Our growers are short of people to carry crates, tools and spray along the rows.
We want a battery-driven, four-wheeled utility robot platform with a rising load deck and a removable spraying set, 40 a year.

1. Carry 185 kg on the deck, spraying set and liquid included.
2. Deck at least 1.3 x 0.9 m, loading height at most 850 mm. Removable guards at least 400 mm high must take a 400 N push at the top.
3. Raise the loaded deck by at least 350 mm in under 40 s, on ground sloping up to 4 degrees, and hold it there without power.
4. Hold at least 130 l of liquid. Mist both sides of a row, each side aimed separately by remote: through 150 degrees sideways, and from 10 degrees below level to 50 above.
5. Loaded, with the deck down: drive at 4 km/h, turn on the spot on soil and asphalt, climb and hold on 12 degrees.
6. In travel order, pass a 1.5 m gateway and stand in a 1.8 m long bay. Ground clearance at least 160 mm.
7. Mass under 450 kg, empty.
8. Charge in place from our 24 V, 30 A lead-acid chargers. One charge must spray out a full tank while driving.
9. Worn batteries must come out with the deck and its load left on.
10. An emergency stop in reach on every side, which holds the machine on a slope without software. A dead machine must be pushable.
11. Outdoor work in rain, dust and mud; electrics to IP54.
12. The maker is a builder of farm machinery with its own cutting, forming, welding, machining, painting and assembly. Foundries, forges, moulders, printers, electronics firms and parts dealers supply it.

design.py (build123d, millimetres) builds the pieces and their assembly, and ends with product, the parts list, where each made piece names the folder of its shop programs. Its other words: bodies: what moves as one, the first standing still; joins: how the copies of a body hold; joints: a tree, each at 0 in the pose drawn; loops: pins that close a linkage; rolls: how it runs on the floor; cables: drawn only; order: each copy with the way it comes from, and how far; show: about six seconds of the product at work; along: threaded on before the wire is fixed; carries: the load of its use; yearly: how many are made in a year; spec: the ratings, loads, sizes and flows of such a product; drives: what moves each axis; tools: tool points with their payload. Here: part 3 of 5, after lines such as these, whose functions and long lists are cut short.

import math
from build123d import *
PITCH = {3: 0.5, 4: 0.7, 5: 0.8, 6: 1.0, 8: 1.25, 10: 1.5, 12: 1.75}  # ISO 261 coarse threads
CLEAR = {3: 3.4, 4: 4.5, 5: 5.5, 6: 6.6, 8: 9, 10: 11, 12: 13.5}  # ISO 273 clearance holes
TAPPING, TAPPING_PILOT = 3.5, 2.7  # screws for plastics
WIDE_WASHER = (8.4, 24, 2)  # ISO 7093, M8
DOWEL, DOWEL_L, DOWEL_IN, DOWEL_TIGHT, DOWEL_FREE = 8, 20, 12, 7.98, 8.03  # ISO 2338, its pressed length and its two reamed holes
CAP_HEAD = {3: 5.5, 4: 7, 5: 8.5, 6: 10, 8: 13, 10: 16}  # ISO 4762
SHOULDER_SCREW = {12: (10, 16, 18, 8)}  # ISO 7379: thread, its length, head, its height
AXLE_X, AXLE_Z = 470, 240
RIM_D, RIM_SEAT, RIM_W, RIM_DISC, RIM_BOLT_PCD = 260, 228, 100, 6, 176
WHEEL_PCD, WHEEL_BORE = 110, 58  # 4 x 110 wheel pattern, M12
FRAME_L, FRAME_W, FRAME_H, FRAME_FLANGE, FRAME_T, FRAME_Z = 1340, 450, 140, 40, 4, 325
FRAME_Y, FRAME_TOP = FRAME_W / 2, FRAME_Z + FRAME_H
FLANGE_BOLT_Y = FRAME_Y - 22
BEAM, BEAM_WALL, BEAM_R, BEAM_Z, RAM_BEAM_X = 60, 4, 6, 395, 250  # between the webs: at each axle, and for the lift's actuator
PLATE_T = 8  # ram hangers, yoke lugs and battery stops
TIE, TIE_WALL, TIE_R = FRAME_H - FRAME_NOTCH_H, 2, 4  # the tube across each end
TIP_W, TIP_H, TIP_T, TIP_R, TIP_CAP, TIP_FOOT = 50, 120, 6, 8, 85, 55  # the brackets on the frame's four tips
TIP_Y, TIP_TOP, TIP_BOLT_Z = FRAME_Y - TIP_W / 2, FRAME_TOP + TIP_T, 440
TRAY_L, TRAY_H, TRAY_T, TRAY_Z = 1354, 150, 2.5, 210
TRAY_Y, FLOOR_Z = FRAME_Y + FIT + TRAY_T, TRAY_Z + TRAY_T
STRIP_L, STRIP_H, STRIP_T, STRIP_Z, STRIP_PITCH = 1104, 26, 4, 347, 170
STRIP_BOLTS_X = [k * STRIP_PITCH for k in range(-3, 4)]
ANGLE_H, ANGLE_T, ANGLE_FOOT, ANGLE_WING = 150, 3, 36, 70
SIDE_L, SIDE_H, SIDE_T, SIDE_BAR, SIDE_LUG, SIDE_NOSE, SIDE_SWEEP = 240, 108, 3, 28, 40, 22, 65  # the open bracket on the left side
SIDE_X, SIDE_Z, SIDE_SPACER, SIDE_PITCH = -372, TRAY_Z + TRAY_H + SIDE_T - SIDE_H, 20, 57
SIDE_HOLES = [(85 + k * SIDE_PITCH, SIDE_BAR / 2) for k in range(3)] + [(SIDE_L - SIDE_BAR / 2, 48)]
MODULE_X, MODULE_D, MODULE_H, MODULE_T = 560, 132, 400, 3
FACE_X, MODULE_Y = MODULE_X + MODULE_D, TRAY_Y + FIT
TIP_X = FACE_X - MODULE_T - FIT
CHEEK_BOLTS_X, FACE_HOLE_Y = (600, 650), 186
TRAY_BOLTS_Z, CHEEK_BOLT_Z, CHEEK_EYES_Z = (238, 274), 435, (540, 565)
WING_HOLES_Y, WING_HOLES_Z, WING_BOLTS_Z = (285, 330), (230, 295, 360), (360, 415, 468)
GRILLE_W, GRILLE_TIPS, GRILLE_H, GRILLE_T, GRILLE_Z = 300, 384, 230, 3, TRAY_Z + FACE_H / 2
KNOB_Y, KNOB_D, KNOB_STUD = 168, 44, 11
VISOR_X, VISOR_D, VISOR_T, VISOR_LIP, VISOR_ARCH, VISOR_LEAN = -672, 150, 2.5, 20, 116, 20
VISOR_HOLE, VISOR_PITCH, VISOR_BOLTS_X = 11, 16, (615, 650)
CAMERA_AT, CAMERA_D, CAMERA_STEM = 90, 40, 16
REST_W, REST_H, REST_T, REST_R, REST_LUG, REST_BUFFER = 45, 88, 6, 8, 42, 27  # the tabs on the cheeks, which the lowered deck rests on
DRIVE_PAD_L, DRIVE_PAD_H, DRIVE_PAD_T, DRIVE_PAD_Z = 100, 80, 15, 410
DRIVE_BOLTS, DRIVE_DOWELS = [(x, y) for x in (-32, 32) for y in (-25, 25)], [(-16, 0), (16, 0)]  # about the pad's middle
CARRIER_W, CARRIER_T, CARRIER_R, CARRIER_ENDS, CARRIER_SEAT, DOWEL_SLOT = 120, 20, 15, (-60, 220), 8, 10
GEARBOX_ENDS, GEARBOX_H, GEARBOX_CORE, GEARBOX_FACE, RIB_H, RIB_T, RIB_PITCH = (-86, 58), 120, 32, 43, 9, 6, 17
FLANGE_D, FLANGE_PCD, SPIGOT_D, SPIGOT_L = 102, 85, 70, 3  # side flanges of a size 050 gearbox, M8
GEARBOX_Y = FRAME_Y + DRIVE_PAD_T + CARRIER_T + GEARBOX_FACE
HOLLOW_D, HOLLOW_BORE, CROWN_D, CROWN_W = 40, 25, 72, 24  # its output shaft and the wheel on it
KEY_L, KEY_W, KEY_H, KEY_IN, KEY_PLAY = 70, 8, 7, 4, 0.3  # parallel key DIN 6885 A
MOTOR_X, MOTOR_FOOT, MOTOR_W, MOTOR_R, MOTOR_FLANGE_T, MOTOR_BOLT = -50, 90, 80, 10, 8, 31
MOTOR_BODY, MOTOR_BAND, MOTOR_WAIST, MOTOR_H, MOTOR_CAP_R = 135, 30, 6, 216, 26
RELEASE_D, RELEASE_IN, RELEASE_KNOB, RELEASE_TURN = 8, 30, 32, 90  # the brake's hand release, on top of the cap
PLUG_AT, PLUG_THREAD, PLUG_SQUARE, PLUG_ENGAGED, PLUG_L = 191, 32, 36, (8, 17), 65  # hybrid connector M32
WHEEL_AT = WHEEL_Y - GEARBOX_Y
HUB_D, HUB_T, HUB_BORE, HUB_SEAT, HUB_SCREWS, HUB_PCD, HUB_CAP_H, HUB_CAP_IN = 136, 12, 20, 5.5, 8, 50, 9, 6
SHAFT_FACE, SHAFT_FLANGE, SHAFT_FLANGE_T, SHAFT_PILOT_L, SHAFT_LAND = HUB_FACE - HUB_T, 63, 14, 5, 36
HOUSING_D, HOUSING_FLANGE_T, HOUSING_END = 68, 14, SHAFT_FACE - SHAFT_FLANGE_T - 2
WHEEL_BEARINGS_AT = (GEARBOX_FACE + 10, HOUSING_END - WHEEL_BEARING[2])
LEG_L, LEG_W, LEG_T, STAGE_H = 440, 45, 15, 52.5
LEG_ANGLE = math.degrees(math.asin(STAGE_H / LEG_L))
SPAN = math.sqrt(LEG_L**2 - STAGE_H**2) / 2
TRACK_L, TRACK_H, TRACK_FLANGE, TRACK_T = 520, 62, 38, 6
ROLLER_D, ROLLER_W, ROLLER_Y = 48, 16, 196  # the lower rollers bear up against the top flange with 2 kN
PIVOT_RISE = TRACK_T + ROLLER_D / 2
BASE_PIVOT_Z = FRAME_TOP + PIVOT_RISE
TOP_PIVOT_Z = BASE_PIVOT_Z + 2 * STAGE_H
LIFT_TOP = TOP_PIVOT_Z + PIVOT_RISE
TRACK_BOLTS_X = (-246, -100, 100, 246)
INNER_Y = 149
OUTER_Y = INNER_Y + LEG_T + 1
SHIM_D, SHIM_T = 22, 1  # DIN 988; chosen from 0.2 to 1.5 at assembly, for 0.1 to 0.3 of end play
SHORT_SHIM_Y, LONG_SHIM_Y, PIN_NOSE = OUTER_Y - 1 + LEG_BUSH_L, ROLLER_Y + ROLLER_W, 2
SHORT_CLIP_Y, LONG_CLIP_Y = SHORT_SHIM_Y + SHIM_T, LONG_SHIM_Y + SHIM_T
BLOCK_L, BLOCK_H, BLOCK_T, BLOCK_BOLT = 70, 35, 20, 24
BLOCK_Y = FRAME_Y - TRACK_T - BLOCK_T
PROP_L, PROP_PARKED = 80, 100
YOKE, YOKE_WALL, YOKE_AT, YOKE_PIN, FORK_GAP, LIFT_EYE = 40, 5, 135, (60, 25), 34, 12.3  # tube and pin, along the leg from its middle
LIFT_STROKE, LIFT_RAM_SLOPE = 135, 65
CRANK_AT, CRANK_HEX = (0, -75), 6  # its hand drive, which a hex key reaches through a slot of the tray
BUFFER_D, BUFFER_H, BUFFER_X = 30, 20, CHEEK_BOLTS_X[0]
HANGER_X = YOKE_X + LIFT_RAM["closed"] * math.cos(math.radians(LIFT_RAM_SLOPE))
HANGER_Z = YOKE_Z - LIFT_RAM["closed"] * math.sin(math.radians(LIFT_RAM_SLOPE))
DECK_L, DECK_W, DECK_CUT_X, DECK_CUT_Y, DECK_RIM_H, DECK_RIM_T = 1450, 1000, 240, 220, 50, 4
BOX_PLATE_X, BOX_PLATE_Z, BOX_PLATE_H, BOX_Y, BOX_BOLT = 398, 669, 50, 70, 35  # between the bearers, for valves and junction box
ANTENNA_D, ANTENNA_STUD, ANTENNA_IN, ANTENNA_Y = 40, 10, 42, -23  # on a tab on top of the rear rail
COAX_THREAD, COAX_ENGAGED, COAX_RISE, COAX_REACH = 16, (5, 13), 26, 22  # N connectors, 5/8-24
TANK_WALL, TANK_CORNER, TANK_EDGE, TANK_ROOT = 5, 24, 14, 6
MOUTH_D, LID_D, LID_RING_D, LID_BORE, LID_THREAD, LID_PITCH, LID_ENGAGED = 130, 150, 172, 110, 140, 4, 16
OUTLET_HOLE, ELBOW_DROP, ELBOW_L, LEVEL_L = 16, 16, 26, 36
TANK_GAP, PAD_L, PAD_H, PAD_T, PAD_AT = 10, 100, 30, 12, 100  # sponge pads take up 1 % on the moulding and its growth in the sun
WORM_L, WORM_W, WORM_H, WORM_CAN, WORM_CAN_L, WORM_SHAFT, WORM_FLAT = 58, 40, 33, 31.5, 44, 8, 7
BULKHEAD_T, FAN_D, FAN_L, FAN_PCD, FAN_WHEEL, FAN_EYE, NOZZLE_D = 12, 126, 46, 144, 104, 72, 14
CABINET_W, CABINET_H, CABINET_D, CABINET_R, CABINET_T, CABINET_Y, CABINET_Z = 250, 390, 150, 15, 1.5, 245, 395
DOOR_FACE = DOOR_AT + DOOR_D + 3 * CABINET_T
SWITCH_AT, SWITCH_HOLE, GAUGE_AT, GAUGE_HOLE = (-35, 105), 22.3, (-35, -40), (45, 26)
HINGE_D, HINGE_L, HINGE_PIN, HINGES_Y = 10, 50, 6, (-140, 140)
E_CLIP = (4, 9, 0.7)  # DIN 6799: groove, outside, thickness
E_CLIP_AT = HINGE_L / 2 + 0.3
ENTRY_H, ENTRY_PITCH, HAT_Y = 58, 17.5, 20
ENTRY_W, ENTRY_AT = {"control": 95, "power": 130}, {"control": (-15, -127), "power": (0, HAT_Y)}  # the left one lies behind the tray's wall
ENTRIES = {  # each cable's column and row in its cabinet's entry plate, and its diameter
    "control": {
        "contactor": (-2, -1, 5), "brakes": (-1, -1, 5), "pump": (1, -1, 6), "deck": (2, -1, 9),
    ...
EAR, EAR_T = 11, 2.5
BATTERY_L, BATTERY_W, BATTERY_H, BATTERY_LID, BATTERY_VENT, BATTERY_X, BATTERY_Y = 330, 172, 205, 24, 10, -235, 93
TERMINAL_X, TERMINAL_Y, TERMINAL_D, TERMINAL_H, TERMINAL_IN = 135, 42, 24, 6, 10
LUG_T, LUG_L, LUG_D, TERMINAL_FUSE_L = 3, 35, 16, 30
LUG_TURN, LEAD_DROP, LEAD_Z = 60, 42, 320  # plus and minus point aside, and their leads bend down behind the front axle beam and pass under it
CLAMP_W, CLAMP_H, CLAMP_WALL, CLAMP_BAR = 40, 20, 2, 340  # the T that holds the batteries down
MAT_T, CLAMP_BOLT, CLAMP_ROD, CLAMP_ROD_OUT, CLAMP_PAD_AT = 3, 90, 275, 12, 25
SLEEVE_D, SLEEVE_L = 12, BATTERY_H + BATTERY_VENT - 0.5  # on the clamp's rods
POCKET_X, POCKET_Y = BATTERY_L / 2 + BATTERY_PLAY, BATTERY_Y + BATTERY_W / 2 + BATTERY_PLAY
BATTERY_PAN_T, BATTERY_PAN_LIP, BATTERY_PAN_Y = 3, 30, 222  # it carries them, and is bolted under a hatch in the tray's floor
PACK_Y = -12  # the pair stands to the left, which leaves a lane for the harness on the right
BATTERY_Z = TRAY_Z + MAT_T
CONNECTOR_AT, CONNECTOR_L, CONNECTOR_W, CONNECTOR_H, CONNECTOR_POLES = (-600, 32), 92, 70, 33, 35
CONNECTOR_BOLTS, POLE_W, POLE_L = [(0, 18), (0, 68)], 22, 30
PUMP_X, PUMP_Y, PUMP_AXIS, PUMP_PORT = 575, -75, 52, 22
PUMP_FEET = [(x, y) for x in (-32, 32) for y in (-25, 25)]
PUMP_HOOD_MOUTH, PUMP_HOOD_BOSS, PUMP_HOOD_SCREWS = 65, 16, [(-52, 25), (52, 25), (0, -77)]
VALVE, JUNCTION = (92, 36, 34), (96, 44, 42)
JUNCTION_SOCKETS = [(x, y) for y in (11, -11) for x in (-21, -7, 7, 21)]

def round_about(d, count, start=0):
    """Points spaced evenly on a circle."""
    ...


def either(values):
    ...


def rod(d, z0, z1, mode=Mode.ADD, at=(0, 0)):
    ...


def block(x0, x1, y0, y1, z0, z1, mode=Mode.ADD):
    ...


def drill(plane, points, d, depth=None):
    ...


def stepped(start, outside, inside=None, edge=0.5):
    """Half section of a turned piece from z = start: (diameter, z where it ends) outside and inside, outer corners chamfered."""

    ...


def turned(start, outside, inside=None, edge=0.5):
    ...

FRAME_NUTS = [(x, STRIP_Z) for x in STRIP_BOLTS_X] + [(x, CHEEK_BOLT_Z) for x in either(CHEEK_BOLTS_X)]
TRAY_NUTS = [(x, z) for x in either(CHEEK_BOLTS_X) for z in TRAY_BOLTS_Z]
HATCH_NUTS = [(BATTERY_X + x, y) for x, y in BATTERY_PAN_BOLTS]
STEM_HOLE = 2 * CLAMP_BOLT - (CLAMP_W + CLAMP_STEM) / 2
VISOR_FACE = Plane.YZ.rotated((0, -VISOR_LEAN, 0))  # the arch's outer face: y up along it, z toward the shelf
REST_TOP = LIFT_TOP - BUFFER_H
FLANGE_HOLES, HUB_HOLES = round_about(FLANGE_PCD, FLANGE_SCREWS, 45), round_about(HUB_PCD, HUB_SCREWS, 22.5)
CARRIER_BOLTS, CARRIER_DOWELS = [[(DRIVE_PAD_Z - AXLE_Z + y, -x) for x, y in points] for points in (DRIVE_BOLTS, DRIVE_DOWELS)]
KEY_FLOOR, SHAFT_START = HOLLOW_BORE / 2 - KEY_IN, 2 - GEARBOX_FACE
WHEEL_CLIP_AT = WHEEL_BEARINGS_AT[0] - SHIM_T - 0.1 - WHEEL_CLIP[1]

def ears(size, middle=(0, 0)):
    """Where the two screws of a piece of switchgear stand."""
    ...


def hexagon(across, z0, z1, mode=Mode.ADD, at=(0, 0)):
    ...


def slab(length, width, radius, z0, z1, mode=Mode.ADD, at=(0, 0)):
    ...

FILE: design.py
def make_gearbox_output():
    """The hollow shaft with its crown wheel; the keyway is at +y."""
    end = GEARBOX_FACE + SPIGOT_L
    with BuildPart() as output:
        revolve(stepped(-end, [(HOLLOW_D, -CROWN_W / 2), (CROWN_D, CROWN_W / 2), (HOLLOW_D, end)], [(HOLLOW_BORE, end)]), axis=Axis.Z)
        block(-KEY_W / 2, KEY_W / 2, 0, KEY_FLOOR + KEY_H + KEY_PLAY, -end, end, Mode.SUBTRACT)
    return output.part


def make_drive_motor():
    """Its foot is z = 0. The brake lies in the band and the encoder under the cap, whose socket looks toward -y."""
    band, cap = MOTOR_BODY + MOTOR_BAND, MOTOR_BODY + MOTOR_BAND + MOTOR_WAIST
    with BuildPart() as motor:
        slab(MOTOR_W - 2, MOTOR_W - 2, MOTOR_CAP_R, cap, MOTOR_H)
        chamfer(motor.edges().group_by(Axis.Z)[-1], 5)
        slab(MOTOR_W - 10, MOTOR_W - 10, MOTOR_CAP_R, band, cap)
        slab(MOTOR_W - 4, MOTOR_W - 4, MOTOR_R, MOTOR_BODY, band)
        slab(MOTOR_W, MOTOR_W, MOTOR_R, 0, MOTOR_BODY)
        for x, y in round_about(2 * MOTOR_BOLT * math.sqrt(2), 4, 45):  # the brake's screws, in their pockets
            slab(24, 24, 5.5, MOTOR_BODY + MOTOR_FLANGE_T, band, Mode.SUBTRACT, (1.2 * x, 1.2 * y))
            rod(CAP_HEAD[6], MOTOR_BODY, MOTOR_BODY + MOTOR_FLANGE_T + 6, at=(x, y))
        with Locations(Plane.XZ.shift_origin((0, 0, PLUG_AT))):
            Box(PLUG_SQUARE, PLUG_SQUARE, MOTOR_W / 2 + 3, align=(Align.CENTER, Align.CENTER, Align.MIN))
            rod(PLUG_THREAD, 0, MOTOR_W / 2 + PLUG_ENGAGED[1])
        drill(Plane.XY.offset(MOTOR_H), [(0, 0)], RELEASE_D + 0.05, RELEASE_IN)
    return motor.part


def make_brake_release():
    """The knob of the cam that lifts the brake's plate; z = 0 is the top of the motor's cap."""
    with BuildPart() as knob:
        revolve(stepped(-RELEASE_IN, [(RELEASE_D, 0), (RELEASE_KNOB, 6)], edge=1), axis=Axis.Z)
        slab(6, RELEASE_KNOB - 4, 2, 6, 12)
    return knob.part


def make_motor_plug():
    """The motor's side is z = 0, and the cable leaves toward +z."""
    mouth, seat = PLUG_ENGAGED
    return turned(mouth, [(PLUG_THREAD + 6, 24), (PLUG_THREAD, PLUG_L - 14), (24, PLUG_L)], [(PLUG_THREAD, seat), (0, PLUG_L)], 1)

# ================================================================ Actuators, gear motors and fans
def make_ram(closed, pin, eye, tube, motor, can, gear, neck, motor_at):
    """The rear pin is the origin, along y; the rod comes out along +z."""
    with BuildPart() as ram:
        with BuildSketch(Plane.XY.offset(neck)):
            SlotCenterPoint(Vector(motor_at) / 2, motor_at, motor + 4)
        extrude(amount=gear)
        fillet(ram.edges().filter_by(Plane.XY), 3)
        hexagon(CRANK_HEX, neck, neck + 2 * CRANK_HEX, Mode.SUBTRACT, CRANK_AT)
        rod(motor, neck + gear, neck + gear + can, at=motor_at)
        rod(tube, neck + gear, closed - eye)
        rod(eye, -eye / 2, neck)
        chamfer(ram.edges().group_by(Axis.Z)[0], eye / 4)
        rod(eye + 0.1, neck + gear + 5, closed, Mode.SUBTRACT)
        drill(Plane.XZ, [(0, 0)], pin + 2)
    return ram.part


def make_ram_rod(closed, pin, eye, gear, neck, **others):
    """Drawn in."""
    with BuildPart() as plunger:
        rod(eye, neck + gear + 6, closed + eye / 2)
        chamfer(plunger.edges().group_by(Axis.Z)[-1], eye / 4)
        drill(Plane.XZ, [(0, closed)], pin + 2)
    return plunger.part


def make_ram_bush(pin, eye, **others):
    return turned(-0.4 * eye, [(pin + 2, 0.4 * eye)], [(pin, 0.4 * eye)], 0)


def make_worm_motor(end, corner, holes, out, back):
    """Its mounting face is z = 0, its motor lies at -x."""
    with BuildPart() as motor:
        slab(WORM_L, WORM_W, corner, -WORM_H, 0, at=(end - WORM_L / 2, 0))
        with Locations(Plane.YZ):
            rod(WORM_CAN, end - WORM_L - WORM_CAN_L, end - WORM_L + 2, at=(0, -WORM_H / 2))
        drill(Plane.XY, [(0, 0)], WORM_SHAFT + 0.05, WORM_H if back else WORM_H - 4)
        rod(2 * WORM_SHAFT + 1, -WORM_H / 2 - 4.1, 4.1 - WORM_H / 2, Mode.SUBTRACT)
        drill(Plane.XY, holes, 4, 6)
    return motor.part


def make_worm_shaft(out, back, **others):
    low = -WORM_H - back if back else 4.1 - WORM_H
    with BuildPart() as shaft:
        rod(WORM_SHAFT - 0.02, low, out)
        rod(2 * WORM_SHAFT, -WORM_H / 2 - 4, 4 - WORM_H / 2)  # the worm wheel's hub
        for z0, z1 in [(out - 12, out)] + [(low, low + 12)] * bool(back):
            block(WORM_FLAT - WORM_SHAFT / 2, WORM_SHAFT, -WORM_SHAFT, WORM_SHAFT, z0, z1, Mode.SUBTRACT)
    return shaft.part


FAN_FLANGE_T, FAN_HUB, FAN_BACK = 4, 40, -14


def make_fan():
    """Its flange is z = 0. Air enters by the eye at -z, leaves the wheel outward, and passes the motor's struts toward +z."""
    with BuildPart() as fan:
        revolve(stepped(-FAN_L, [(FAN_D + 5, -FAN_FLANGE_T), (FAN_PCD + 12, 0)], [(FAN_EYE, 3 - FAN_L), (FAN_D, 0)]), axis=Axis.Z)
        revolve(stepped(-28, [(FAN_HUB, -8), (FAN_HUB + 10, 0)]), axis=Axis.Z)
        with Locations((0, 0, -3)), PolarLocations(FAN_D / 4 + 1, 4):
            Box(FAN_D / 2, 4, 6)
        drill(Plane.XY, round_about(FAN_PCD, 4, 45), TAPPING + 0.4)
    return fan.part


def make_impeller():
    """Backward-leaning blades between a back plate and a shroud."""
    shroud = 4 - FAN_L
    with BuildPart() as impeller:
        revolve(stepped(-31, [(FAN_HUB + 6, FAN_BACK - 2), (FAN_WHEEL, FAN_BACK), (FAN_HUB + 6, -8.2)], [(0, -28.2), (FAN_HUB + 0.2, -8.2)]), axis=Axis.Z)
        revolve(stepped(shroud, [(FAN_WHEEL, shroud + 2)], [(FAN_EYE, shroud + 2)]), axis=Axis.Z)
        with Locations((0, 0, (shroud + FAN_BACK) / 2)), PolarLocations((FAN_WHEEL + FAN_EYE) / 4 - 1, 9):
            Box(18, 1.5, FAN_BACK - shroud - 2, rotation=(0, 0, 50))
    return impeller.part


# ================================================================ Water
def make_nozzle():
    """Its collar's back is z = 0."""
    with BuildPart() as nozzle:
        revolve(stepped(-36, [(13, -24), (NOZZLE_D, 0), (NOZZLE_D + 3, 8)], [(8, -24), (5, 6), (1.6, 8)]), axis=Axis.Z)
    return nozzle.part


def make_lid_ring():
    return turned(0, [(LID_RING_D, 6), (LID_THREAD, 24)], [(LID_BORE, 24)], 1)


def make_lid():
    with BuildPart() as lid:
        revolve(stepped(8, [(LID_D, 30)], [(LID_THREAD, 24), (0, 30)], 2), axis=Axis.Z)
        with Locations((0, 0, 35)), PolarLocations(LID_D / 4, 6):
            Box(LID_D / 2 - 16, 6, 10)  # grips
        revolve(stepped(30, [(36, 44)], edge=2), axis=Axis.Z)  # breather
    return lid.part


def make_tank_outlet():
    """An elbow under z = 0, flush with the sump's floor, that opens toward +x."""
    with BuildPart() as elbow:
        revolve(stepped(-ELBOW_DROP - 9.5, [(20, -4), (28, 0), (OUTLET_HOLE - 0.2, TANK_WALL)]), axis=Axis.Z)
        with Locations(Plane.YZ):
            rod(18, 0, ELBOW_L, at=(0, -ELBOW_DROP))
            rod(10, -3, ELBOW_L, Mode.SUBTRACT, (0, -ELBOW_DROP))
            rod(12, ELBOW_L - 14, ELBOW_L, Mode.SUBTRACT, (0, -ELBOW_DROP))
        rod(11, -ELBOW_DROP, TANK_WALL, Mode.SUBTRACT)
    return elbow.part


def make_level_probe():
    """Its stem lies under z = 0."""
    return turned(-14, [(12.04, 0), (22, LEVEL_L)], edge=1)


def make_tank_pad():
    with BuildPart() as pad:
        slab(PAD_L, PAD_H, 4, 0, PAD_T)
    return pad.part


COCK_BODY, COCK_MIDDLE, COCK_BACK, STRAINER_AT = 36, -24, -62, -40


def make_tank_cock():
    """Behind its tab, whose face is z = 0: inlet and strainer's outlet at -z, drain and bowl at -y."""
    with BuildPart() as cock:
        slab(COCK_BODY, COCK_BODY, 6, 2 * COCK_MIDDLE + DECK_RIM_T, -DECK_RIM_T)
        block(STRAINER_AT - 20, 0, -14, 14, 2 * COCK_MIDDLE + DECK_RIM_T + 1, -DECK_RIM_T - 1)
        revolve(stepped(-DECK_RIM_T, [(22, 8), (8, 18)]), axis=Axis.Z)
        for x in (0, STRAINER_AT):
            rod(19, COCK_BACK, COCK_MIDDLE, at=(x, 0))
        with Locations(Plane.XZ):
            rod(19, 0, COCK_BODY, at=(0, COCK_MIDDLE))
            rod(COCK_BODY, 14, 64, at=(STRAINER_AT, COCK_MIDDLE))
    return cock.part


def make_cock_handle():
    """It is pushed onto the stem; their serrations are not drawn"""
    with BuildPart() as handle:
        rod(20, 9, 22)
        slab(12, 50, 5, 12, 22, at=(0, -18))
        rod(7.95, 9, 18, Mode.SUBTRACT)
    return handle.part


PUMP_HEAD, PUMP_TOP = 82, PUMP_AXIS + 70


def make_pump():
    """Its foot is z = 0, its axis along y, with the head at +y."""
    with BuildPart() as pump:
        with Locations(Plane.ZX.shift_origin((0, 0, PUMP_AXIS))):
            rod(76, -62, 50)
            Cylinder(42, 8)
        fillet(pump.edges().group_by(Axis.Y)[0], 8)
        with BuildSketch(Plane.ZX.offset(50)):
            with Locations((PUMP_AXIS, 0)):
                RectangleRounded(86, 86, 22)
        extrude(amount=58)
        slab(84, 70, 6, 0, 4)
        block(-18, 18, -35, 35, 0, PUMP_AXIS - 20)
        for x in either([PUMP_PORT]):
            rod(19, PUMP_AXIS + 30, PUMP_TOP, at=(x, PUMP_HEAD))
        drill(Plane.XY, PUMP_FEET, CLEAR[6], 4)
    return pump.part


BOX_BASE = 3


def bolted_box(length, height, depth):
    """A box on a base plate with two bolt holes; x runs along the plate that carries it."""
    slab(length, height, 4, 0, BOX_BASE)
    slab(2 * BOX_BOLT - 14, height, 4, BOX_BASE, depth)
    drill(Plane.XY, [(x, 0) for x in either([BOX_BOLT])], CLEAR[5])


def make_valve_block():
    with BuildPart() as valve:
        bolted_box(*VALVE)
        for x in either([14]):
            rod(14, VALVE[2], VALVE[2] + 14, at=(x, 0))  # outlets
        with Locations(Plane.XZ):
            rod(19, VALVE[1] / 2, VALVE[1] / 2 + 16, at=(0, VALVE[2] / 2 + 3))  # inlet
    return valve.part


def make_junction_box():
    with BuildPart() as box:
        bolted_box(*JUNCTION)
        for x, y in JUNCTION_SOCKETS:
            rod(10, JUNCTION[2], JUNCTION[2] + 6, at=(x, y))
    return box.part


# ================================================================ Batteries and switchgear
def make_battery_case():
    top = BATTERY_H - BATTERY_LID
    with BuildPart() as case:
        slab(BATTERY_L, BATTERY_W, 10, 0, top)
        with Locations((0, 0, 0)), GridLocations(BATTERY_L, 16, 2, 9):
            Box(6, 9, 2 * (top - 36), mode=Mode.SUBTRACT)  # ribbed ends
    return case.part


def make_battery_lid():
    with BuildPart() as lid:
        slab(BATTERY_L, BATTERY_W, 10, BATTERY_H - BATTERY_LID, BATTERY_H)
        for x in either([78]):
            slab(56, 50, 6, BATTERY_H - 4, BATTERY_H, Mode.SUBTRACT, (x, TERMINAL_Y - 6))  # handle wells
        drill(Plane.XY.offset(BATTERY_H), [(x, TERMINAL_Y) for x in either([TERMINAL_X])], TERMINAL_D + 0.1, TERMINAL_IN)
    return lid.part


def make_battery_vent_cover():
    with BuildPart() as cover:
        slab(BATTERY_L, 64, 10, BATTERY_H, BATTERY_H + BATTERY_VENT, at=(0, 32 - BATTERY_W / 2))
    return cover.part


def make_battery_post():
    return turned(-TERMINAL_IN, [(TERMINAL_D, TERMINAL_H)], [(0, 2 - TERMINAL_IN), (8, TERMINAL_H)])


def lug_palm(length):
    """Lies on a post, and reaches toward +x."""
    rod(20, TERMINAL_H, TERMINAL_H + LUG_T)
    block(0, length, -LUG_D / 2 + 1, LUG_D / 2 - 1, TERMINAL_H, TERMINAL_H + LUG_T)
    drill(Plane.XY, [(0, 0)], 8.4)


def make_battery_lug():
    with BuildPart() as lug:
        lug_palm(LUG_L / 2)
        with Locations(Plane.YZ):
            rod(LUG_D, 14, LUG_L, at=(0, TERMINAL_H + LUG_D / 2 - 0.5))
    return lug.part


def make_terminal_fuse():
    with BuildPart() as fuse:
        lug_palm(LUG_L)
        slab(TERMINAL_FUSE_L, TERMINAL_FUSE_L, 4, TERMINAL_H, TERMINAL_H + 26, at=(LUG_L - 2 + TERMINAL_FUSE_L / 2, 0))
    return fuse.part


def make_terminal_boot():
    """Grips a post, and hoods its lug."""
    with BuildPart() as boot:
        rod(TERMINAL_D + 5, 0, 25)
        block(0, LUG_L - 3, -LUG_D / 2 - 3, LUG_D / 2 + 3, 0, 25)
        rod(TERMINAL_D - 1, 0, 22.5, Mode.SUBTRACT)
        block(0, LUG_L, -LUG_D / 2 - 0.5, LUG_D / 2 + 0.5, TERMINAL_H - 1, 22.5, Mode.SUBTRACT)
        block(TERMINAL_D / 2 + 1.5, LUG_L, -LUG_D / 2 - 0.5, LUG_D / 2 + 0.5, 0, TERMINAL_H, Mode.SUBTRACT)
    return boot.part


def make_rod_sleeve():
    return turned(0, [(SLEEVE_D, SLEEVE_L)], [(CLEAR[8], SLEEVE_L)], 0)


def make_clamp_pad():
    with BuildPart() as pad:
        slab(CLAMP_W, CLAMP_W - 2 * CLAMP_WALL, 3, 0, BATTERY_VENT)
    return pad.part


def connector_half():
    """Reaches toward +y, where its two leads leave."""
    slab(CONNECTOR_W, CONNECTOR_L, 4, 0, CONNECTOR_H, at=(0, CONNECTOR_L / 2))
    drill(Plane.XY, CONNECTOR_BOLTS, CLEAR[6])


def connector_poles(y, mode=Mode.ADD):
    with Locations(*[(x, y, CONNECTOR_H / 2) for x in either([CONNECTOR_POLES / 2])]):
        Box(POLE_W, POLE_L, POLE_W, mode=mode)


def make_battery_socket():
    with BuildPart() as socket:
        connector_half()
        connector_poles(POLE_L / 2, Mode.SUBTRACT)
    return socket.part


def make_battery_plug():
    """Its handle stands on top. The sprung contacts that hold its poles in the socket are not drawn"""
    with BuildPart() as plug:
        connector_half()
        connector_poles(-POLE_L / 2)
        with BuildSketch(Plane.XZ.offset(-CONNECTOR_L / 2)):
            with Locations((0, CONNECTOR_H)):
                RectangleRounded(CONNECTOR_W, 90, 12)
                RectangleRounded(CONNECTOR_W - 16, 66, 6, mode=Mode.SUBTRACT)
                Rectangle(CONNECTOR_W, 90, align=(Align.CENTER, Align.MIN), mode=Mode.INTERSECT)
        extrude(amount=7, both=True)
    return plug.part


def make_switchgear(width, height, depth):
    """A case with an ear at each end, and a row of terminals on top along each of them."""
    with BuildPart() as case:
        slab(width, height, 4, 0, depth - 10)
        slab(20, height + 2 * EAR, 4, 0, EAR_T)
        for side in (-1, 1):
            block(6 - width / 2, width / 2 - 6, side * (height / 2 - 16), side * (height / 2 - 2), depth - 10, depth)
        drill(Plane.XY, ears((width, height)), CLEAR[4])
    return case.part


def make_entry_plate(cabinet):
    """Its membranes are pierced only where a cable passes, and close on it."""
    with BuildPart() as plate:
        slab(ENTRY_W[cabinet], ENTRY_H, 5, -4, CABINET_T)
        slab(ENTRY_W[cabinet] + 8, ENTRY_H + 8, 6, CABINET_T, CABINET_T + 3)
        for column, row, d in ENTRIES[cabinet].values():
            drill(Plane.XY, [(column * ENTRY_PITCH, row * ENTRY_PITCH)], d)
    return plate.part


def make_hinge_pin_half():
    groove, _, thickness = E_CLIP
    return turned(-HINGE_L / 2, [(HINGE_D, 0), (HINGE_PIN, E_CLIP_AT), (groove, E_CLIP_AT + thickness + 0.05), (HINGE_PIN, E_CLIP_AT + 2.5)], edge=0.6)


def make_hinge_socket_half():
    """Its flag, toward -y, lies on the door's band."""
    with BuildPart() as half:
        with BuildSketch():
            Circle(HINGE_D / 2 - 0.2)
            Polygon((1, 0), (1, -22), (HINGE_D / 2, -22), (HINGE_D / 2, -11), (HINGE_D / 2 - 0.6, 0), align=None)
        extrude(amount=HINGE_L / 2)
        drill(Plane.XY, [(0, 0)], HINGE_PIN + 0.1)
    return half.part


LATCH_DEEP, CAM_T = DOOR_FACE - CABINET_D, 4


def make_latch_body():
    return turned(-14, [(19, 0), (28, 4)], [(10.1, 4)])


def make_latch_knob():
    with BuildPart() as knob:
        revolve(stepped(-LATCH_DEEP, [(10, 4.1), (26, 10)]), axis=Axis.Z)
        slab(8, 30, 3, 10, 24)
        block(-3.5, 3.5, -3.5, 3.5, -LATCH_DEEP - CAM_T, -LATCH_DEEP)
    return knob.part


def make_latch_cam():
    with BuildPart() as cam:
        slab(42, 18, 7, -LATCH_DEEP - CAM_T, -LATCH_DEEP, at=(12, 0))
        with BuildSketch(Plane.YZ.shift_origin((0, 0, -LATCH_DEEP))):  # ramps that draw the door in
            Polygon((-10, -CAM_T), (10, -CAM_T), (10, -3.4), (4, 0), (-4, 0), (-10, -3.4), align=None)
        extrude(amount=42, both=True, mode=Mode.INTERSECT)
        block(-3.5, 3.5, -3.5, 3.5, -2 * LATCH_DEEP, 0, Mode.SUBTRACT)
    return cam.part


def make_door_switch():
    """22 mm panel switch with an oval plate."""
    with BuildPart() as switch:
        with BuildSketch():
            SlotOverall(54, 34)
        extrude(amount=5)
        revolve(stepped(-40, [(20, -12), (22, 0), (24, 12)]), axis=Axis.Z)
        slab(22, 5, 2, 12, 24)
    return switch.part


def make_door_insert():
    """Battery gauge or charging socket, clipped into the door."""
    with BuildPart() as insert:
        slab(GAUGE_HOLE[0] + 9, GAUGE_HOLE[1] + 6, 3, 0, 6)
        block(-GAUGE_HOLE[0] / 2, GAUGE_HOLE[0] / 2, -GAUGE_HOLE[1] / 2, GAUGE_HOLE[1] / 2, -28, 0)
        slab(GAUGE_HOLE[0] - 6, GAUGE_HOLE[1] - 10, 1, 5, 6, Mode.SUBTRACT)
    return insert.part


STOP_BUTTON_L, STOP_TRAVEL = 47, 5


def make_stop_button_body():
    return turned(-STOP_BUTTON_L, [(21, -13), (22, 0), (29.5, 11)], [(0, -2), (16.1, 11)])


def make_stop_button_head():
    with BuildPart() as head:
        revolve(stepped(STOP_TRAVEL - 2, [(16, 11 + STOP_TRAVEL), (40, 32)], edge=0), axis=Axis.Z)
        fillet(head.edges().group_by(Axis.Z)[-1], 9)
    return head.part


def make_antenna():
    return turned(-12, [(ANTENNA_STUD, 0), (ANTENNA_D, 16)], edge=1)


def make_antenna_socket():
    """The tab's face is z = 0."""
    return turned(-24, [(12, -13), (22, 0), (28, 3), (COAX_THREAD, COAX_ENGAGED[1])])


def make_antenna_plug():
    """Its cable leaves toward +y."""
    (mouth, seat), top = COAX_ENGAGED, COAX_RISE + 7
    with BuildPart() as plug:
        revolve(stepped(mouth, [(21, 18), (14, top)], [(COAX_THREAD, seat), (0, top)]), axis=Axis.Z)
        with Locations(Plane.ZX):
            rod(8, 0, COAX_REACH, at=(COAX_RISE, 0))
    return plug.part


def make_camera():
    """It looks along +z; its stem goes through the visor."""
    with BuildPart() as camera:
        revolve(stepped(-14, [(CAMERA_STEM, 0), (CAMERA_D, 38)], [(0, 34), (CAMERA_D - 12, 38)], 1.5), axis=Axis.Z)
    return camera.part


# ================================================================ Assembly
# Screws in tapped holes are set with medium thread locker, and the gearboxes' flanges with flange sealant.
PLACES, BODIES, JOINS, JOINTS, LOOPS, DRIVES, TOOLS = {}, {"chassis": []}, [], [], [], [], []
X, Y, Z = Vector(1, 0, 0), Vector(0, 1, 0), Vector(0, 0, 1)
HERE, HALF_TURN, OVER = Location(), Rot(0, 0, 180), Rot(180, 0, 0)
BOTH = (HERE, HALF_TURN)  # the chassis is the same after a half turn
QUADRANTS = (HERE, OVER, HALF_TURN, Rot(0, 180, 0))  # for flat pieces, which are turned over for the other hand


def at(x, y, z, up=Z, along=None):
    """A place with its z axis along up, and its x axis along the other."""
    return Plane((x, y, z), x_dir=along or (Y if abs(up.X) > 0.9 else X), z_dir=up).location


def upright(x, y, z):
    """A place on a side wall: its z axis points away from the middle, and its y axis up."""
    return at(x, y, z, Y, -X) if y > 0 else at(x, y, z, -Y)


def spread(place, points):
    return [place * Pos(x, y, 0) for x, y in points]


def listed(vector):
    return [round(v, 4) + 0 for v in vector]


def join(kind, copy, *others):
    JOINS.extend([copy, other, kind] for other in others)


class Bench:
    """A group that is built aside, in a frame of its own. Its steps are listed as its pieces go in;
    a move is the way back from a piece's place to where it comes from."""

    def __init__(self, name, frame=HERE, body="chassis"):
        self.name, self.frame, self.body, self.steps = name, frame, body, []

    def point(self, *point):
        return listed((self.frame * Pos(*point)).position)

    def way(self, way):
        return listed((self.frame * Pos(way)).position - self.frame.position)

    def place(self, piece, place=HERE, body=None):
        PLACES.setdefault(piece, []).append(self.frame * place)
        copy = f"{piece}-{len(PLACES[piece])}"
        BODIES.setdefault(body or self.body, []).append(copy)
        return copy

    def step(self, copies, *moves):
        how = {"path": [self.way(move) for move in moves]} if len(moves) > 1 else {}
        if len(moves) == 1:
            how = {"from": self.way(moves[0].normalized()), "travel": round(moves[0].length, 1)}
        self.steps.append({"put": list(copies), **how})
        return copies

    def put(self, piece, place=HERE, *moves, body=None, **joins):
        """One copy; joins name the copies that it is welded, pressed or glued to."""
        (copy,) = self.step([self.place(piece, place, body)], *moves)
        for kind, others in joins.items():
            join(kind, copy, *([others] if isinstance(others, str) else others))
        return copy

    def unit(self, parts, place, *moves):
        """The pieces of one bought unit, each with the body that carries it."""
        return self.step([self.place(piece, place, body) for piece, body in parts.items()], *moves)

    def screws(self, piece, places, travel, body=None, via=()):
        """Screws or nuts that stand side by side, each put in along its own axis."""
        return self.step([self.place(piece, place, body) for place in places], places[0].z_axis.direction * travel, *via)

    def bolts(self, head, size, length, places, grip, body=None, via=(), nuts_via=()):
        """Bolts through so much metal, with their lock nuts."""
        heads = self.screws(f"{head} M{size}x{length}", places, length + 2, body, via)
        self.screws(f"Nut M{size}", [place * Pos(0, 0, -grip) * OVER for place in places], length - grip + 2, body, nuts_via)
        return heads

    def pin(self, d, length, place, grip=0, body=None, via=()):
        """A shoulder screw and its nut."""
        size, threaded, *_ = SHOULDER_SCREW[d]
        self.screws(f"Shoulder screw {d}x{length}", [place], length + threaded + 2, body, via)
        self.screws(f"Nut M{size}", [place * Pos(0, 0, -grip) * OVER], threaded - grip + 2, body, via)

    def shims(self, piece, places, travel):
        """Slotted shims, slid over bolts that have been started."""
        return self.step([self.place(piece, place) for place in places], places[0].y_axis.direction * travel)

    def clinch(self, size, places, sheet):
        for nut in self.screws(f"Clinch nut M{size}", places, 12):
            join("press", nut, sheet)

    def take(self, group, *moves):
        self.steps.append({"group": group.name, "steps": group.steps})
        self.step([f"@{group.name}"], *moves)

    def joint(self, name, on, moves, point, axis, kind="hinge", **more):
        JOINTS.append({"name": name, "type": kind, "on": on, "moves": moves, "at": self.point(*point), "axis": self.way(axis), **more})

    def loop(self, first, second, point, axis, **more):
        LOOPS.append({"between": [first, second], "at": self.point(*point), "axis": self.way(axis), **more})


def drive(joint, by, rated, peak, speed, brake=True):
    DRIVES.append({"joint": joint, "by": list(by), "rated": rated, "peak": peak, "speed": speed, "brake": brake})


# ---------------------------------------------------------------- Frame and tray
CORNERS = {"front left": (-1, -1), "front right": (-1, 1), "rear left": (1, -1), "rear right": (1, 1)}
CAMERA_LANE, DECK_LANE, HOSE_LANE = -128, 120, PUMP_Y + PUMP_HEAD
CABLE_LOOPS = [(-AXLE_X, CAMERA_LANE), (AXLE_X, DECK_LANE), (AXLE_X, HOSE_LANE)]


def corner_frame(end, side):
    """In the middle of a gearbox: z outward along the axle, y up."""
    return upright(end * AXLE_X, side * GEARBOX_Y, AXLE_Z)


def weld_tip(name, end, side):
    bench = Bench(f"{name} tip", at(end * TIP_X, side * TIP_Y, TIP_TOP, along=X * end))
    tip = bench.put("Tip bracket")
    bench.clinch(8, [at(-TIP_T, 0, TIP_BOLT_Z - TIP_TOP, -X)], tip)
    gussets = {s: bench.put("Tip gusset", at(-TIP_T, end * s * (TIP_W - FRAME_T) / 2, TIP_T - TIP_H, -Y), Y * end * s * 20, weld=tip) for s in (side, -side)}
    return bench, tip, gussets[side], gussets[-side]


def weld_frame():
    frame = Bench("frame")
    sides = {-1: frame.put("Frame side", Pos(0, -FRAME_Y, FRAME_Z))}
    beams = {x: frame.put("Cross beam", at(x, 0, BEAM_Z, along=Y), Y * 120, weld=sides[-1]) for x in (-AXLE_X, AXLE_X, RAM_BEAM_X)}
    for y in either([(FORK_GAP + PLATE_T) / 2]):
        frame.put("Ram hanger", at(HANGER_X, y, HANGER_Z, -Y), Y * 360, weld=beams[RAM_BEAM_X])
    sides[1] = frame.put("Frame side right", HALF_TURN * Pos(0, -FRAME_Y, FRAME_Z), Y * 150, weld=list(beams.values()))
    for s, side in sides.items():
        frame.clinch(8, [at(x, s * (FRAME_Y - FRAME_T), z, Y * -s) for x, z in FRAME_NUTS], side)
        for x in either([sum(CHEEK_BOLTS_X) / 2]):
            frame.put("Frame packer", at(x, s * FRAME_Y, CHEEK_BOLT_Z, Y * s), Y * s * 30, weld=side)
    for x, y in CABLE_LOOPS:
        frame.put("Cable loop", at(x, y, BEAM_Z + BEAM / 2, X), Z * 20, weld=beams[x])
    ties = {end: frame.put("Frame end", at(end * (FRAME_L - TIE) / 2, 0, FRAME_TOP - TIE / 2, along=Y), X * end * 60, weld=list(sides.values())) for end in (-1, 1)}
    for name, (end, side) in CORNERS.items():
        bench, tip, outer, inner = weld_tip(name, end, side)
        frame.take(bench, X * end * 100)
        join("weld", sides[side], tip, outer)
        join("weld", ties[end], tip, inner)
        place = upright(end * AXLE_X, side * FRAME_Y, DRIVE_PAD_Z)
        pad = frame.put("Drive pad", place, Y * side * 30, weld=sides[side])
        join("press", pad, *frame.screws("Dowel 8x20", spread(place * Pos(0, 0, DRIVE_PAD_T - DOWEL_IN), DRIVE_DOWELS), DOWEL_L))  # after coating
    return frame


PACK = Pos(BATTERY_X, PACK_Y, BATTERY_Z)
BATTERIES = [PACK * turn * Pos(0, -BATTERY_Y, 0) for turn in BOTH]
# Each post with the way that its lug points: the two that are linked, then minus and plus, which look forward and to the left
POSTS = [PACK * Pos(x * TERMINAL_X, y * (BATTERY_Y - TERMINAL_Y), BATTERY_H) * Rot(0, 0, turn)
         for x, y, turn in ((1, -1, 90), (1, 1, -90), (-1, 1, 180 + LUG_TURN), (-1, -1, 180 + LUG_TURN))]
PUMP, CONNECTOR = Pos(PUMP_X, PUMP_Y, FLOOR_Z), Pos(*CONNECTOR_AT, FLOOR_Z)


def weld_battery_pan():
    bench = Bench("battery pan", Pos(BATTERY_X, 0, TRAY_Z))
    pan = bench.put("Battery pan")
    for y in either([POCKET_Y + PLATE_T / 2]):
        bench.put("Battery stop", at(0, PACK_Y + y, 0, -Y), Z * 30, weld=pan)
    bench.put("Battery mat", Pos(0, PACK_Y, 0), Z * 40, glue=pan)  # after coating
    return bench


def fit_tray(robot):
    bench = Bench("tray")
    tray = bench.put("Tray", Pos(0, 0, TRAY_Z))
    for s in (-1, 1):
        bench.clinch(8, [at(x, s * (TRAY_Y - TRAY_T), z, Y * -s) for x, z in TRAY_NUTS], tray)
    bench.clinch(8, spread(Pos(0, 0, FLOOR_Z), HATCH_NUTS), tray)
    bench.put("Pump", PUMP, Z * 160)
    for s in (-1, 1):
        bench.bolts("Button screw", 6, 16, [PUMP * at(x, y, -TRAY_T, -Z) for x, y in PUMP_FEET if x * s > 0], TRAY_T + 4, nuts_via=[X * s * 30])
    bench.put("Pump hood", PUMP, Z * 160)
    bench.screws("Tapping screw 3.5x16", [PUMP * at(x, y, -TRAY_T, -Z) for x, y in PUMP_HOOD_SCREWS], 20)
    bench.step([bench.place("Battery socket", CONNECTOR), bench.place("Battery plug", CONNECTOR * HALF_TURN)], Z * 100)
    bench.bolts("Cap screw", 6, 45, spread(CONNECTOR * Pos(0, 0, CONNECTOR_H), CONNECTOR_BOLTS), CONNECTOR_H + TRAY_T)
    robot.take(bench, -Z * 240)


def build_battery_pack():
    """Pan, batteries, clamp, link, fuse and leads are put together on the bench, and go in and out as one."""
    pack = Bench("battery pack")
    pack.take(weld_battery_pan())
    for battery in BATTERIES:
        parts = [pack.place(piece, battery) for piece in ("Battery case", "Battery lid", "Battery vent cover")]
        parts += [pack.place("Battery post", battery * Pos(x, TERMINAL_Y, BATTERY_H)) for x in either([TERMINAL_X])]
        pack.step(parts, Z * 260)
    top, under, rods = PACK * Pos(0, 0, BATTERY_H + BATTERY_VENT), Pos(BATTERY_X, PACK_Y, TRAY_Z - BATTERY_PAN_T), [(x, 0) for x in either([CLAMP_BOLT])]
    pack.screws("Rod sleeve", spread(PACK, rods), SLEEVE_L + 10)
    clamp = Bench("battery clamp", top)
    bar = clamp.put("Clamp bar", at(CLAMP_BOLT, 0, CLAMP_H / 2, along=Y))
    stem = clamp.put("Clamp stem", at(STEM_HOLE - CLAMP_BOLT, 0, CLAMP_H / 2, along=-X), -X * 20, weld=bar)
    for x in either([CLAMP_PAD_AT]):  # after coating
        clamp.put("Clamp pad", Pos(x - CLAMP_BOLT, 0, 0) * Rot(0, 0, 90) * OVER, -Z * 20, glue=stem)
    pack.take(clamp, Z * 60)
    pack.screws(f"Threaded rod M8x{CLAMP_ROD}", spread(under * Pos(0, 0, CLAMP_ROD - CLAMP_ROD_OUT), rods), CLAMP_ROD + 25)
    pack.screws("Nut M8", spread(under * OVER, rods), 17)
    pack.screws("Wide washer", spread(top * Pos(0, 0, CLAMP_H), rods), 40)
    pack.screws("Nut M8", spread(top * Pos(0, 0, CLAMP_H + WIDE_WASHER[2]), rods), 40)
    for post, lug, copy in zip(POSTS, ["Battery lug"] * 3 + ["Terminal fuse"], (2, 3, 4, 1)):
        pack.put(lug, post, Z * 50)
        pack.screws("Bolt M8x12", [post * Pos(0, 0, TERMINAL_H + LUG_T)], 50)
        pack.put("Terminal boot", post, Z * 50, press=f"Battery post-{copy}")
    return pack


def fit_batteries(robot):
    """The pack goes up through the hatch into the finished robot, and is charged in place. To renew the batteries, the robot stands on its ramps of 180
    or over a pit, with its deck down: the plug behind the front grille is pulled, a platform jack takes the pan, and four bolts come out from below.
    The pack is let down and rolled out at the front; its leads and plug are tied to nothing, and follow it."""
    robot.take(build_battery_pack(), -Z * CLAMP_ROD, -X * FACE_X)
    robot.screws("Hatch bolt, thread lock", [at(x, y, TRAY_Z - BATTERY_PAN_T, -Z) for x, y in HATCH_NUTS], 18)


def fit_strip(robot, name, turn):
    bench = Bench(f"{name} strip", turn)
    strip = bench.put("Tray strip", at(0, TRAY_Y, STRIP_Z, Y))
    for hand, x in (("right", MODULE_X), ("left", -MODULE_X)):
        bench.put(f"Corner angle {hand}", Pos(x, TRAY_Y + STRIP_T, STRIP_Z - STRIP_H / 2), Y * 30, weld=strip)
    robot.take(bench, Vector(bench.way(Y)) * 5, -Z * 280)
    robot.screws("Button screw M8x20", [turn * at(x, TRAY_Y + STRIP_T, STRIP_Z, Y) for x in STRIP_BOLTS_X], 22)
    robot.shims("Slotted shim", [turn * upright(x, FRAME_Y, STRIP_Z) for x in STRIP_BOLTS_X[1:-1]], FRAME_H)
    for end in (-1, 1):  # the two under the drive pads come from the ends
        robot.shims("Slotted shim", [turn * upright(end * STRIP_BOLTS_X[-1], FRAME_Y, STRIP_Z) * Rot(0, 0, 90 * end)], 70)


def fit_side_bracket(robot):
    wall = upright(SIDE_X, -TRAY_Y, SIDE_Z)
    robot.screws("Side spacer", spread(wall, SIDE_HOLES), 20)
    robot.put("Side bracket", wall * Pos(0, 0, SIDE_SPACER), -Y * 40)
    robot.bolts("Button screw", 6, 35, spread(wall * Pos(0, 0, SIDE_SPACER + SIDE_T), SIDE_HOLES), SIDE_T + SIDE_SPACER + TRAY_T, nuts_via=[Y * 40])


# ---------------------------------------------------------------- Wheel drives
def motor_frame(end, side):
    """On the motor's foot, inboard of the axle, with its socket toward the frame; in the corner's own frame."""
    return at(-end * side * MOTOR_X, MOTOR_FOOT, 0, Y, -X)


PLUG = at(0, -MOTOR_W / 2, PLUG_AT, -Y)


def build_wheel_bearing(name, frame):
    wheel = f"{name} wheel"
    bench = Bench(f"{name} wheel bearing", frame, wheel)
    housing = bench.put("Bearing housing", body="chassis")
    rings = [bench.unit({"Wheel bearing outer": "chassis", "Wheel bearing inner": wheel}, Pos(0, 0, z), Z * way * 30) for z, way in zip(WHEEL_BEARINGS_AT, (-1, 1))]
    join("press", housing, *[outer for outer, _ in rings])
    bench.put("Wheel shaft", HERE, Z * 200, press=[inner for _, inner in rings])
    bench.put("Wheel shim", Pos(0, 0, WHEEL_BEARINGS_AT[0] - SHIM_T), -Z * 110)
    bench.put("Wheel circlip", Pos(0, 0, WHEEL_CLIP_AT + 0.05), -Z * 110)
    bench.put("Wheel key", Plane.ZX.offset(KEY_FLOOR).location, Y * 20)
    return bench

def fit_drive(robot, name, end, side):
    """The gear motor is sold as one; its case is the same on both sides, and is turned round for the other hand."""
    frame, wheel, release, out = corner_frame(end, side), f"{name} wheel", f"{name} brake release", Y * side
    carrier, motor = frame * Pos(0, 0, -GEARBOX_FACE) * Rot(0, 0, 90), motor_frame(end, side)
    robot.put("Drive carrier", carrier, out * 30)
    robot.screws("Cap screw M10x20", spread(carrier * Pos(0, 0, CARRIER_SEAT - CARRIER_T), CARRIER_BOLTS), 35)
    bench = Bench(f"{name} drive", frame)
    gearbox, output, case, knob = bench.step([bench.place("Gearbox", Rot(0, 90 + 90 * end * side, 0)), bench.place("Gearbox output", HERE, wheel),
                                              bench.place("Drive motor", motor), bench.place("Brake release", motor * Pos(0, 0, MOTOR_H), release)])
    bench.take(build_wheel_bearing(name, frame), Z * 100)
    robot.take(bench, out * 130)
    robot.screws("Cap screw M8x120", spread(frame * Pos(0, 0, GEARBOX_FACE + HOUSING_FLANGE_T), FLANGE_HOLES), 125)
    hub = robot.put("Wheel hub", frame, out * 20, body=wheel)
    robot.screws("Cap screw M6x16", spread(frame * Pos(0, 0, SHAFT_FACE + HUB_SEAT), HUB_HOLES), 25, wheel)
    robot.put("Hub cap", frame, out * 20, body=wheel, press=hub)
    robot.put("Motor plug", frame * motor * PLUG, out * -20)
    bench.joint(wheel, "chassis", wheel, (0, 0, WHEEL_AT), Z * -side)
    bench.joint(release, "chassis", release, (motor * Pos(0, 0, MOTOR_H)).position, Y, range=[0, RELEASE_TURN], holds_by=[knob, case])
    drive(wheel, (gearbox, output), 130, 250, 300)


def fit_wheel(robot, name, end, side):
    hub = corner_frame(end, side) * Pos(0, 0, WHEEL_AT)
    tyre = robot.place("Tyre", at(*hub.position, -Y, -Z), f"{name} wheel")  # on top of each wheel the lugs' V points forward, to -X
    robot.step([robot.place("Rim", hub, f"{name} wheel"), tyre], Y * side * 120)
    robot.screws("Bolt M12x20", spread(hub * Pos(0, 0, RIM_DISC / 2), round_about(WHEEL_PCD, 4)), 25, f"{name} wheel")
    return [f"{name} wheel", tyre]


# ---------------------------------------------------------------- End modules and grilles
def fit_module(robot, name, turn):
    bench = Bench(f"{name} module", turn)
    module = bench.put("End module", Pos(MODULE_X, 0, TRAY_Z))
    bench.clinch(6, [at(FACE_X - MODULE_T, y, GRILLE_Z, -X) for y in either([KNOB_Y])], module)
    robot.take(bench, Vector(bench.way(X)) * 200)
    for s in (-1, 1):
        for length, heights in ((16, TRAY_BOLTS_Z), (20, [CHEEK_BOLT_Z])):
            robot.screws(f"Button screw M8x{length}", [turn * at(x, s * (MODULE_Y + MODULE_T), z, Y * s) for x in CHEEK_BOLTS_X for z in heights], length + 2)
        robot.shims("Cheek shim", [turn * upright(sum(CHEEK_BOLTS_X) / 2, s * TRAY_Y, CHEEK_BOLT_Z)], MODULE_H)
        robot.bolts("Button screw", 8, 20, [turn * at(MODULE_X - ANGLE_T, s * WING_HOLES_Y[0], z, -X) for z in WING_BOLTS_Z], ANGLE_T + MODULE_T)
    robot.screws("Button screw M8x20", [turn * at(FACE_X, y, TIP_BOLT_Z, X) for y in either([TIP_Y])], 22)
    robot.shims("Slotted shim", [turn * at(TIP_X, y, TIP_BOLT_Z, X) for y in either([TIP_Y])], TIP_H)


def fit_rests(robot, turn):
    x = BUFFER_X
    for s in (-1, 1):
        place = turn * at(x, s * MODULE_Y, REST_TOP, Y * -s, X * s)
        robot.put("Deck rest", place, Z * 100)
        robot.bolts("Button screw", 8, 20, [turn * at(x, s * (MODULE_Y + MODULE_T), z, Y * s) for z in CHEEK_EYES_Z], MODULE_T + REST_T)
        robot.put("Buffer", place * at(0, 0, REST_BUFFER, Y), Z * 20)


def fit_grille(robot, name, turn):
    grille = Bench(f"{name} grille", turn)
    out, knobs = Vector(grille.way(X)), {}
    robot.put("Grille", turn * at(FACE_X, 0, GRILLE_Z, X), out * 30, body=grille.name)
    for k, y in enumerate(either([KNOB_Y]), 1):
        knob = f"{name} knob {k}"
        robot.put("Grille knob", turn * at(FACE_X + GRILLE_T, y, GRILLE_Z, X), out * 20, body=knob)
        knobs[knob] = 360 * KNOB_STUD / PITCH[6]
        grille.joint(knob, "chassis", knob, (FACE_X, y, GRILLE_Z), X, "screw", pitch=PITCH[6], range=[0, knobs[knob]], comes_out=True)
    grille.joint(grille.name, "chassis", grille.name, (FACE_X, 0, GRILLE_Z), X, "slide", range=[0, 40], after=knobs, loose=True)


VISOR = Pos(VISOR_X, 0, TIP_TOP)
CAMERA = VISOR * VISOR_FACE.location * Pos(0, CAMERA_AT, 0) * OVER


def fit_visor(robot):
    robot.put("Visor", VISOR, Z * 160)
    robot.screws("Button screw M6x12", [Pos(-x, y, TIP_TOP + VISOR_T) for x in VISOR_BOLTS_X for y in either([TIP_Y])], 20)
    ahead = CAMERA.z_axis.direction * 20
    robot.put("Camera", CAMERA, ahead)
    robot.put("Gland nut", CAMERA * Pos(0, 0, -VISOR_T) * OVER, -ahead)


# ---------------------------------------------------------------- Scissor lift
MID_PIVOT_Z = BASE_PIVOT_Z + STAGE_H


def across(x, y, z):
    """A place on a cross shaft, with its z axis pointing away from the middle."""
    return at(x, y, z, Y if y >= 0 else -Y)


def leg_frame(stage, slope):
    """The middle of a pair of legs; x runs along them, y up and z across."""
    return at(0, 0, BASE_PIVOT_Z + (stage + 0.5) * STAGE_H, -Y) * Rot(0, 0, slope)


def weld_inner_legs(name, stage, slope, long_at):
    bench = Bench(name, leg_frame(stage, slope), name)
    legs = [Pos(0, 0, z) for z in either([INNER_Y + LEG_T / 2])]
    first = bench.put("Inner leg", legs[0])
    shafts = [bench.put("Long shaft" if x == long_at else "Short shaft", Pos(x, 0, 0), Z * 80, press=first) for x in (-LEG_L / 2, 0, LEG_L / 2)]
    second = bench.put("Inner leg", legs[1], Z * 80, press=shafts)
    yoke = Bench(f"{name} yoke", bench.frame, name)
    tube = yoke.put("Yoke tube", at(YOKE_AT if stage == 0 else -YOKE_AT, 0, 0, Y, Z))
    for s in (-1, 1) if stage == 0 else []:
        yoke.put("Yoke lug", Pos(0, 0, s * (FORK_GAP + PLATE_T) / 2), Z * s * INNER_Y, weld=tube)
    bench.take(yoke, Y * 70)
    join("weld", tube, first, second)
    return bench


def bushed(piece, name, body, place, bushes):
    """A leg, roller or block with its bushes pressed in from the inner side."""
    bench = Bench(name, HERE, body)
    part = bench.put(piece, place)
    for bush, seat in bushes:
        bench.put(bush, seat, seat.z_axis.direction * -25, press=part)
    return bench, part


TRACKS = {"chassis": (FRAME_TOP, Z, BASE_PIVOT_Z), "deck": (LIFT_TOP, -Z, TOP_PIVOT_Z)}  # what carries a pair: its face, the way into the pack, its pivots


def track_frame(body, side):
    z, up, _ = TRACKS[body]
    return at(0, side * FRAME_Y, z, up, X * -side * up.Z)


def build_lift():
    lower_inner, lower_outer, upper_inner, upper_outer = "lower inner legs", "lower outer legs", "upper inner legs", "upper outer legs"
    bench = Bench("lift")
    bench.take(weld_inner_legs(lower_inner, 0, LEG_ANGLE, -LEG_L / 2))
    bench.take(weld_inner_legs(upper_inner, 1, LEG_ANGLE, LEG_L / 2), Z * 80)
    ends = {  # the four long shafts: where each is, its body, and what it runs in
        (-SPAN, BASE_PIVOT_Z): (lower_inner, "chassis"), (SPAN, BASE_PIVOT_Z): (lower_outer, None),
        (-SPAN, TOP_PIVOT_Z): (upper_outer, "deck"), (SPAN, TOP_PIVOT_Z): (upper_inner, None),
    }
    shafts = {}
    for (x, z), (body, _) in ends.items():
        if body in (lower_outer, upper_outer):
            shafts[body] = bench.put("Long shaft", across(x, 0, z), X * math.copysign(80, x), body=body)
    for s, side in ((-1, "left"), (1, "right")):
        out = Y * s * 80
        for (x, z), (body, _) in ends.items():
            bench.put("Leg spacer", across(x, s * (INNER_Y if body in shafts else INNER_Y + LEG_T), z), out, body=body)
        for stage, body, slope, knee in ((0, lower_outer, -LEG_ANGLE, -SPAN), (1, upper_outer, 180 - LEG_ANGLE, SPAN)):
            pivots = [(0, BASE_PIVOT_Z + (stage + 0.5) * STAGE_H), (knee, MID_PIVOT_Z)]
            place = Pos(0, s * (OUTER_Y + LEG_T / 2), 0) * leg_frame(stage, slope)
            leg, part = bushed("Outer leg", f"{side} {body[:-1]}", body, place, [("Leg bush", across(x, s * OUTER_Y, z)) for x, z in pivots])
            bench.take(leg, out)
            join("press", part, shafts[body])
            for (x, z), carrier in zip(pivots, ((lower_inner, upper_inner), (upper_inner, lower_inner))[stage]):
                bench.screws("Shim ring", [across(x, s * SHORT_SHIM_Y, z)], 15, carrier)
                bench.screws("Circlip", [across(x, s * (SHORT_CLIP_Y + 0.25), z)], 15, carrier)
        for (x, z), (body, holder) in ends.items():
            piece, y = ("Pivot block", BLOCK_Y) if holder else ("Lift roller", ROLLER_Y)
            bench.put("Block spacer" if holder else "Roller spacer", across(x, s * (OUTER_Y + LEG_T), z), out, body=body)
            bench.take(bushed(piece, f"{side} end of {body}", holder or body, across(x, s * y, z), [("End bush", across(x, s * y, z))])[0], out)
            if not holder:
                bench.screws("Shim ring", [across(x, s * LONG_SHIM_Y, z)], 15, body)
                bench.screws("Circlip", [across(x, s * (LONG_CLIP_Y + 0.25), z)], 15, body)
        for body, (_, _, pivot) in TRACKS.items():
            track = Bench(f"{side} {body} track", track_frame(body, s), body)
            track.clinch(8, [Pos(x, FRAME_Y - FLANGE_BOLT_Y, TRACK_T) for x in TRACK_BOLTS_X], track.put("Lift track"))
            if body == "deck":  # the props are parked in the front half, which the rollers do not reach
                track.put("Lift prop", at(-s * PROP_PARKED, TRACK_T, PIVOT_RISE, Y), Y * 40)
                track.screws("Button screw M8x20", [at(x - s * PROP_PARKED, 0, PIVOT_RISE, -Y) for x in either([BLOCK_BOLT])], 25)
            bench.take(track, out)
            bench.screws("Button screw M8x20", [across(x - SPAN, s * FRAME_Y, pivot) for x in either([BLOCK_BOLT])], 25, body)

    bench.joint("base pivot", "chassis", lower_inner, (-SPAN, 0, BASE_PIVOT_Z), Y)
    bench.joint("lower cross", lower_inner, lower_outer, (0, 0, BASE_PIVOT_Z + STAGE_H / 2), Y)
    bench.joint("rear knee", lower_inner, upper_outer, (SPAN, 0, MID_PIVOT_Z), Y)
    bench.joint("upper cross", upper_outer, upper_inner, (0, 0, MID_PIVOT_Z + STAGE_H / 2), Y)
    bench.joint("top pivot", upper_outer, "deck", (-SPAN, 0, TOP_PIVOT_Z), Y)
    bench.loop(lower_outer, upper_inner, (-SPAN, 0, MID_PIVOT_Z), Y)
    bench.loop("chassis", lower_outer, (SPAN, 0, BASE_PIVOT_Z), Y, type="slot", along=[1, 0, 0])
    bench.loop("deck", upper_inner, (SPAN, 0, TOP_PIVOT_Z), Y, type="slot", along=[1, 0, 0])
    return bench


LIFT_RAM_AT = Pos(HANGER_X, 0, HANGER_Z) * Rot(0, LIFT_RAM_SLOPE - 90, 0)
VALVE_AT, JUNCTION_AT = [at(BOX_PLATE_X, y, BOX_PLATE_Z, X) for y in either([BOX_Y])]
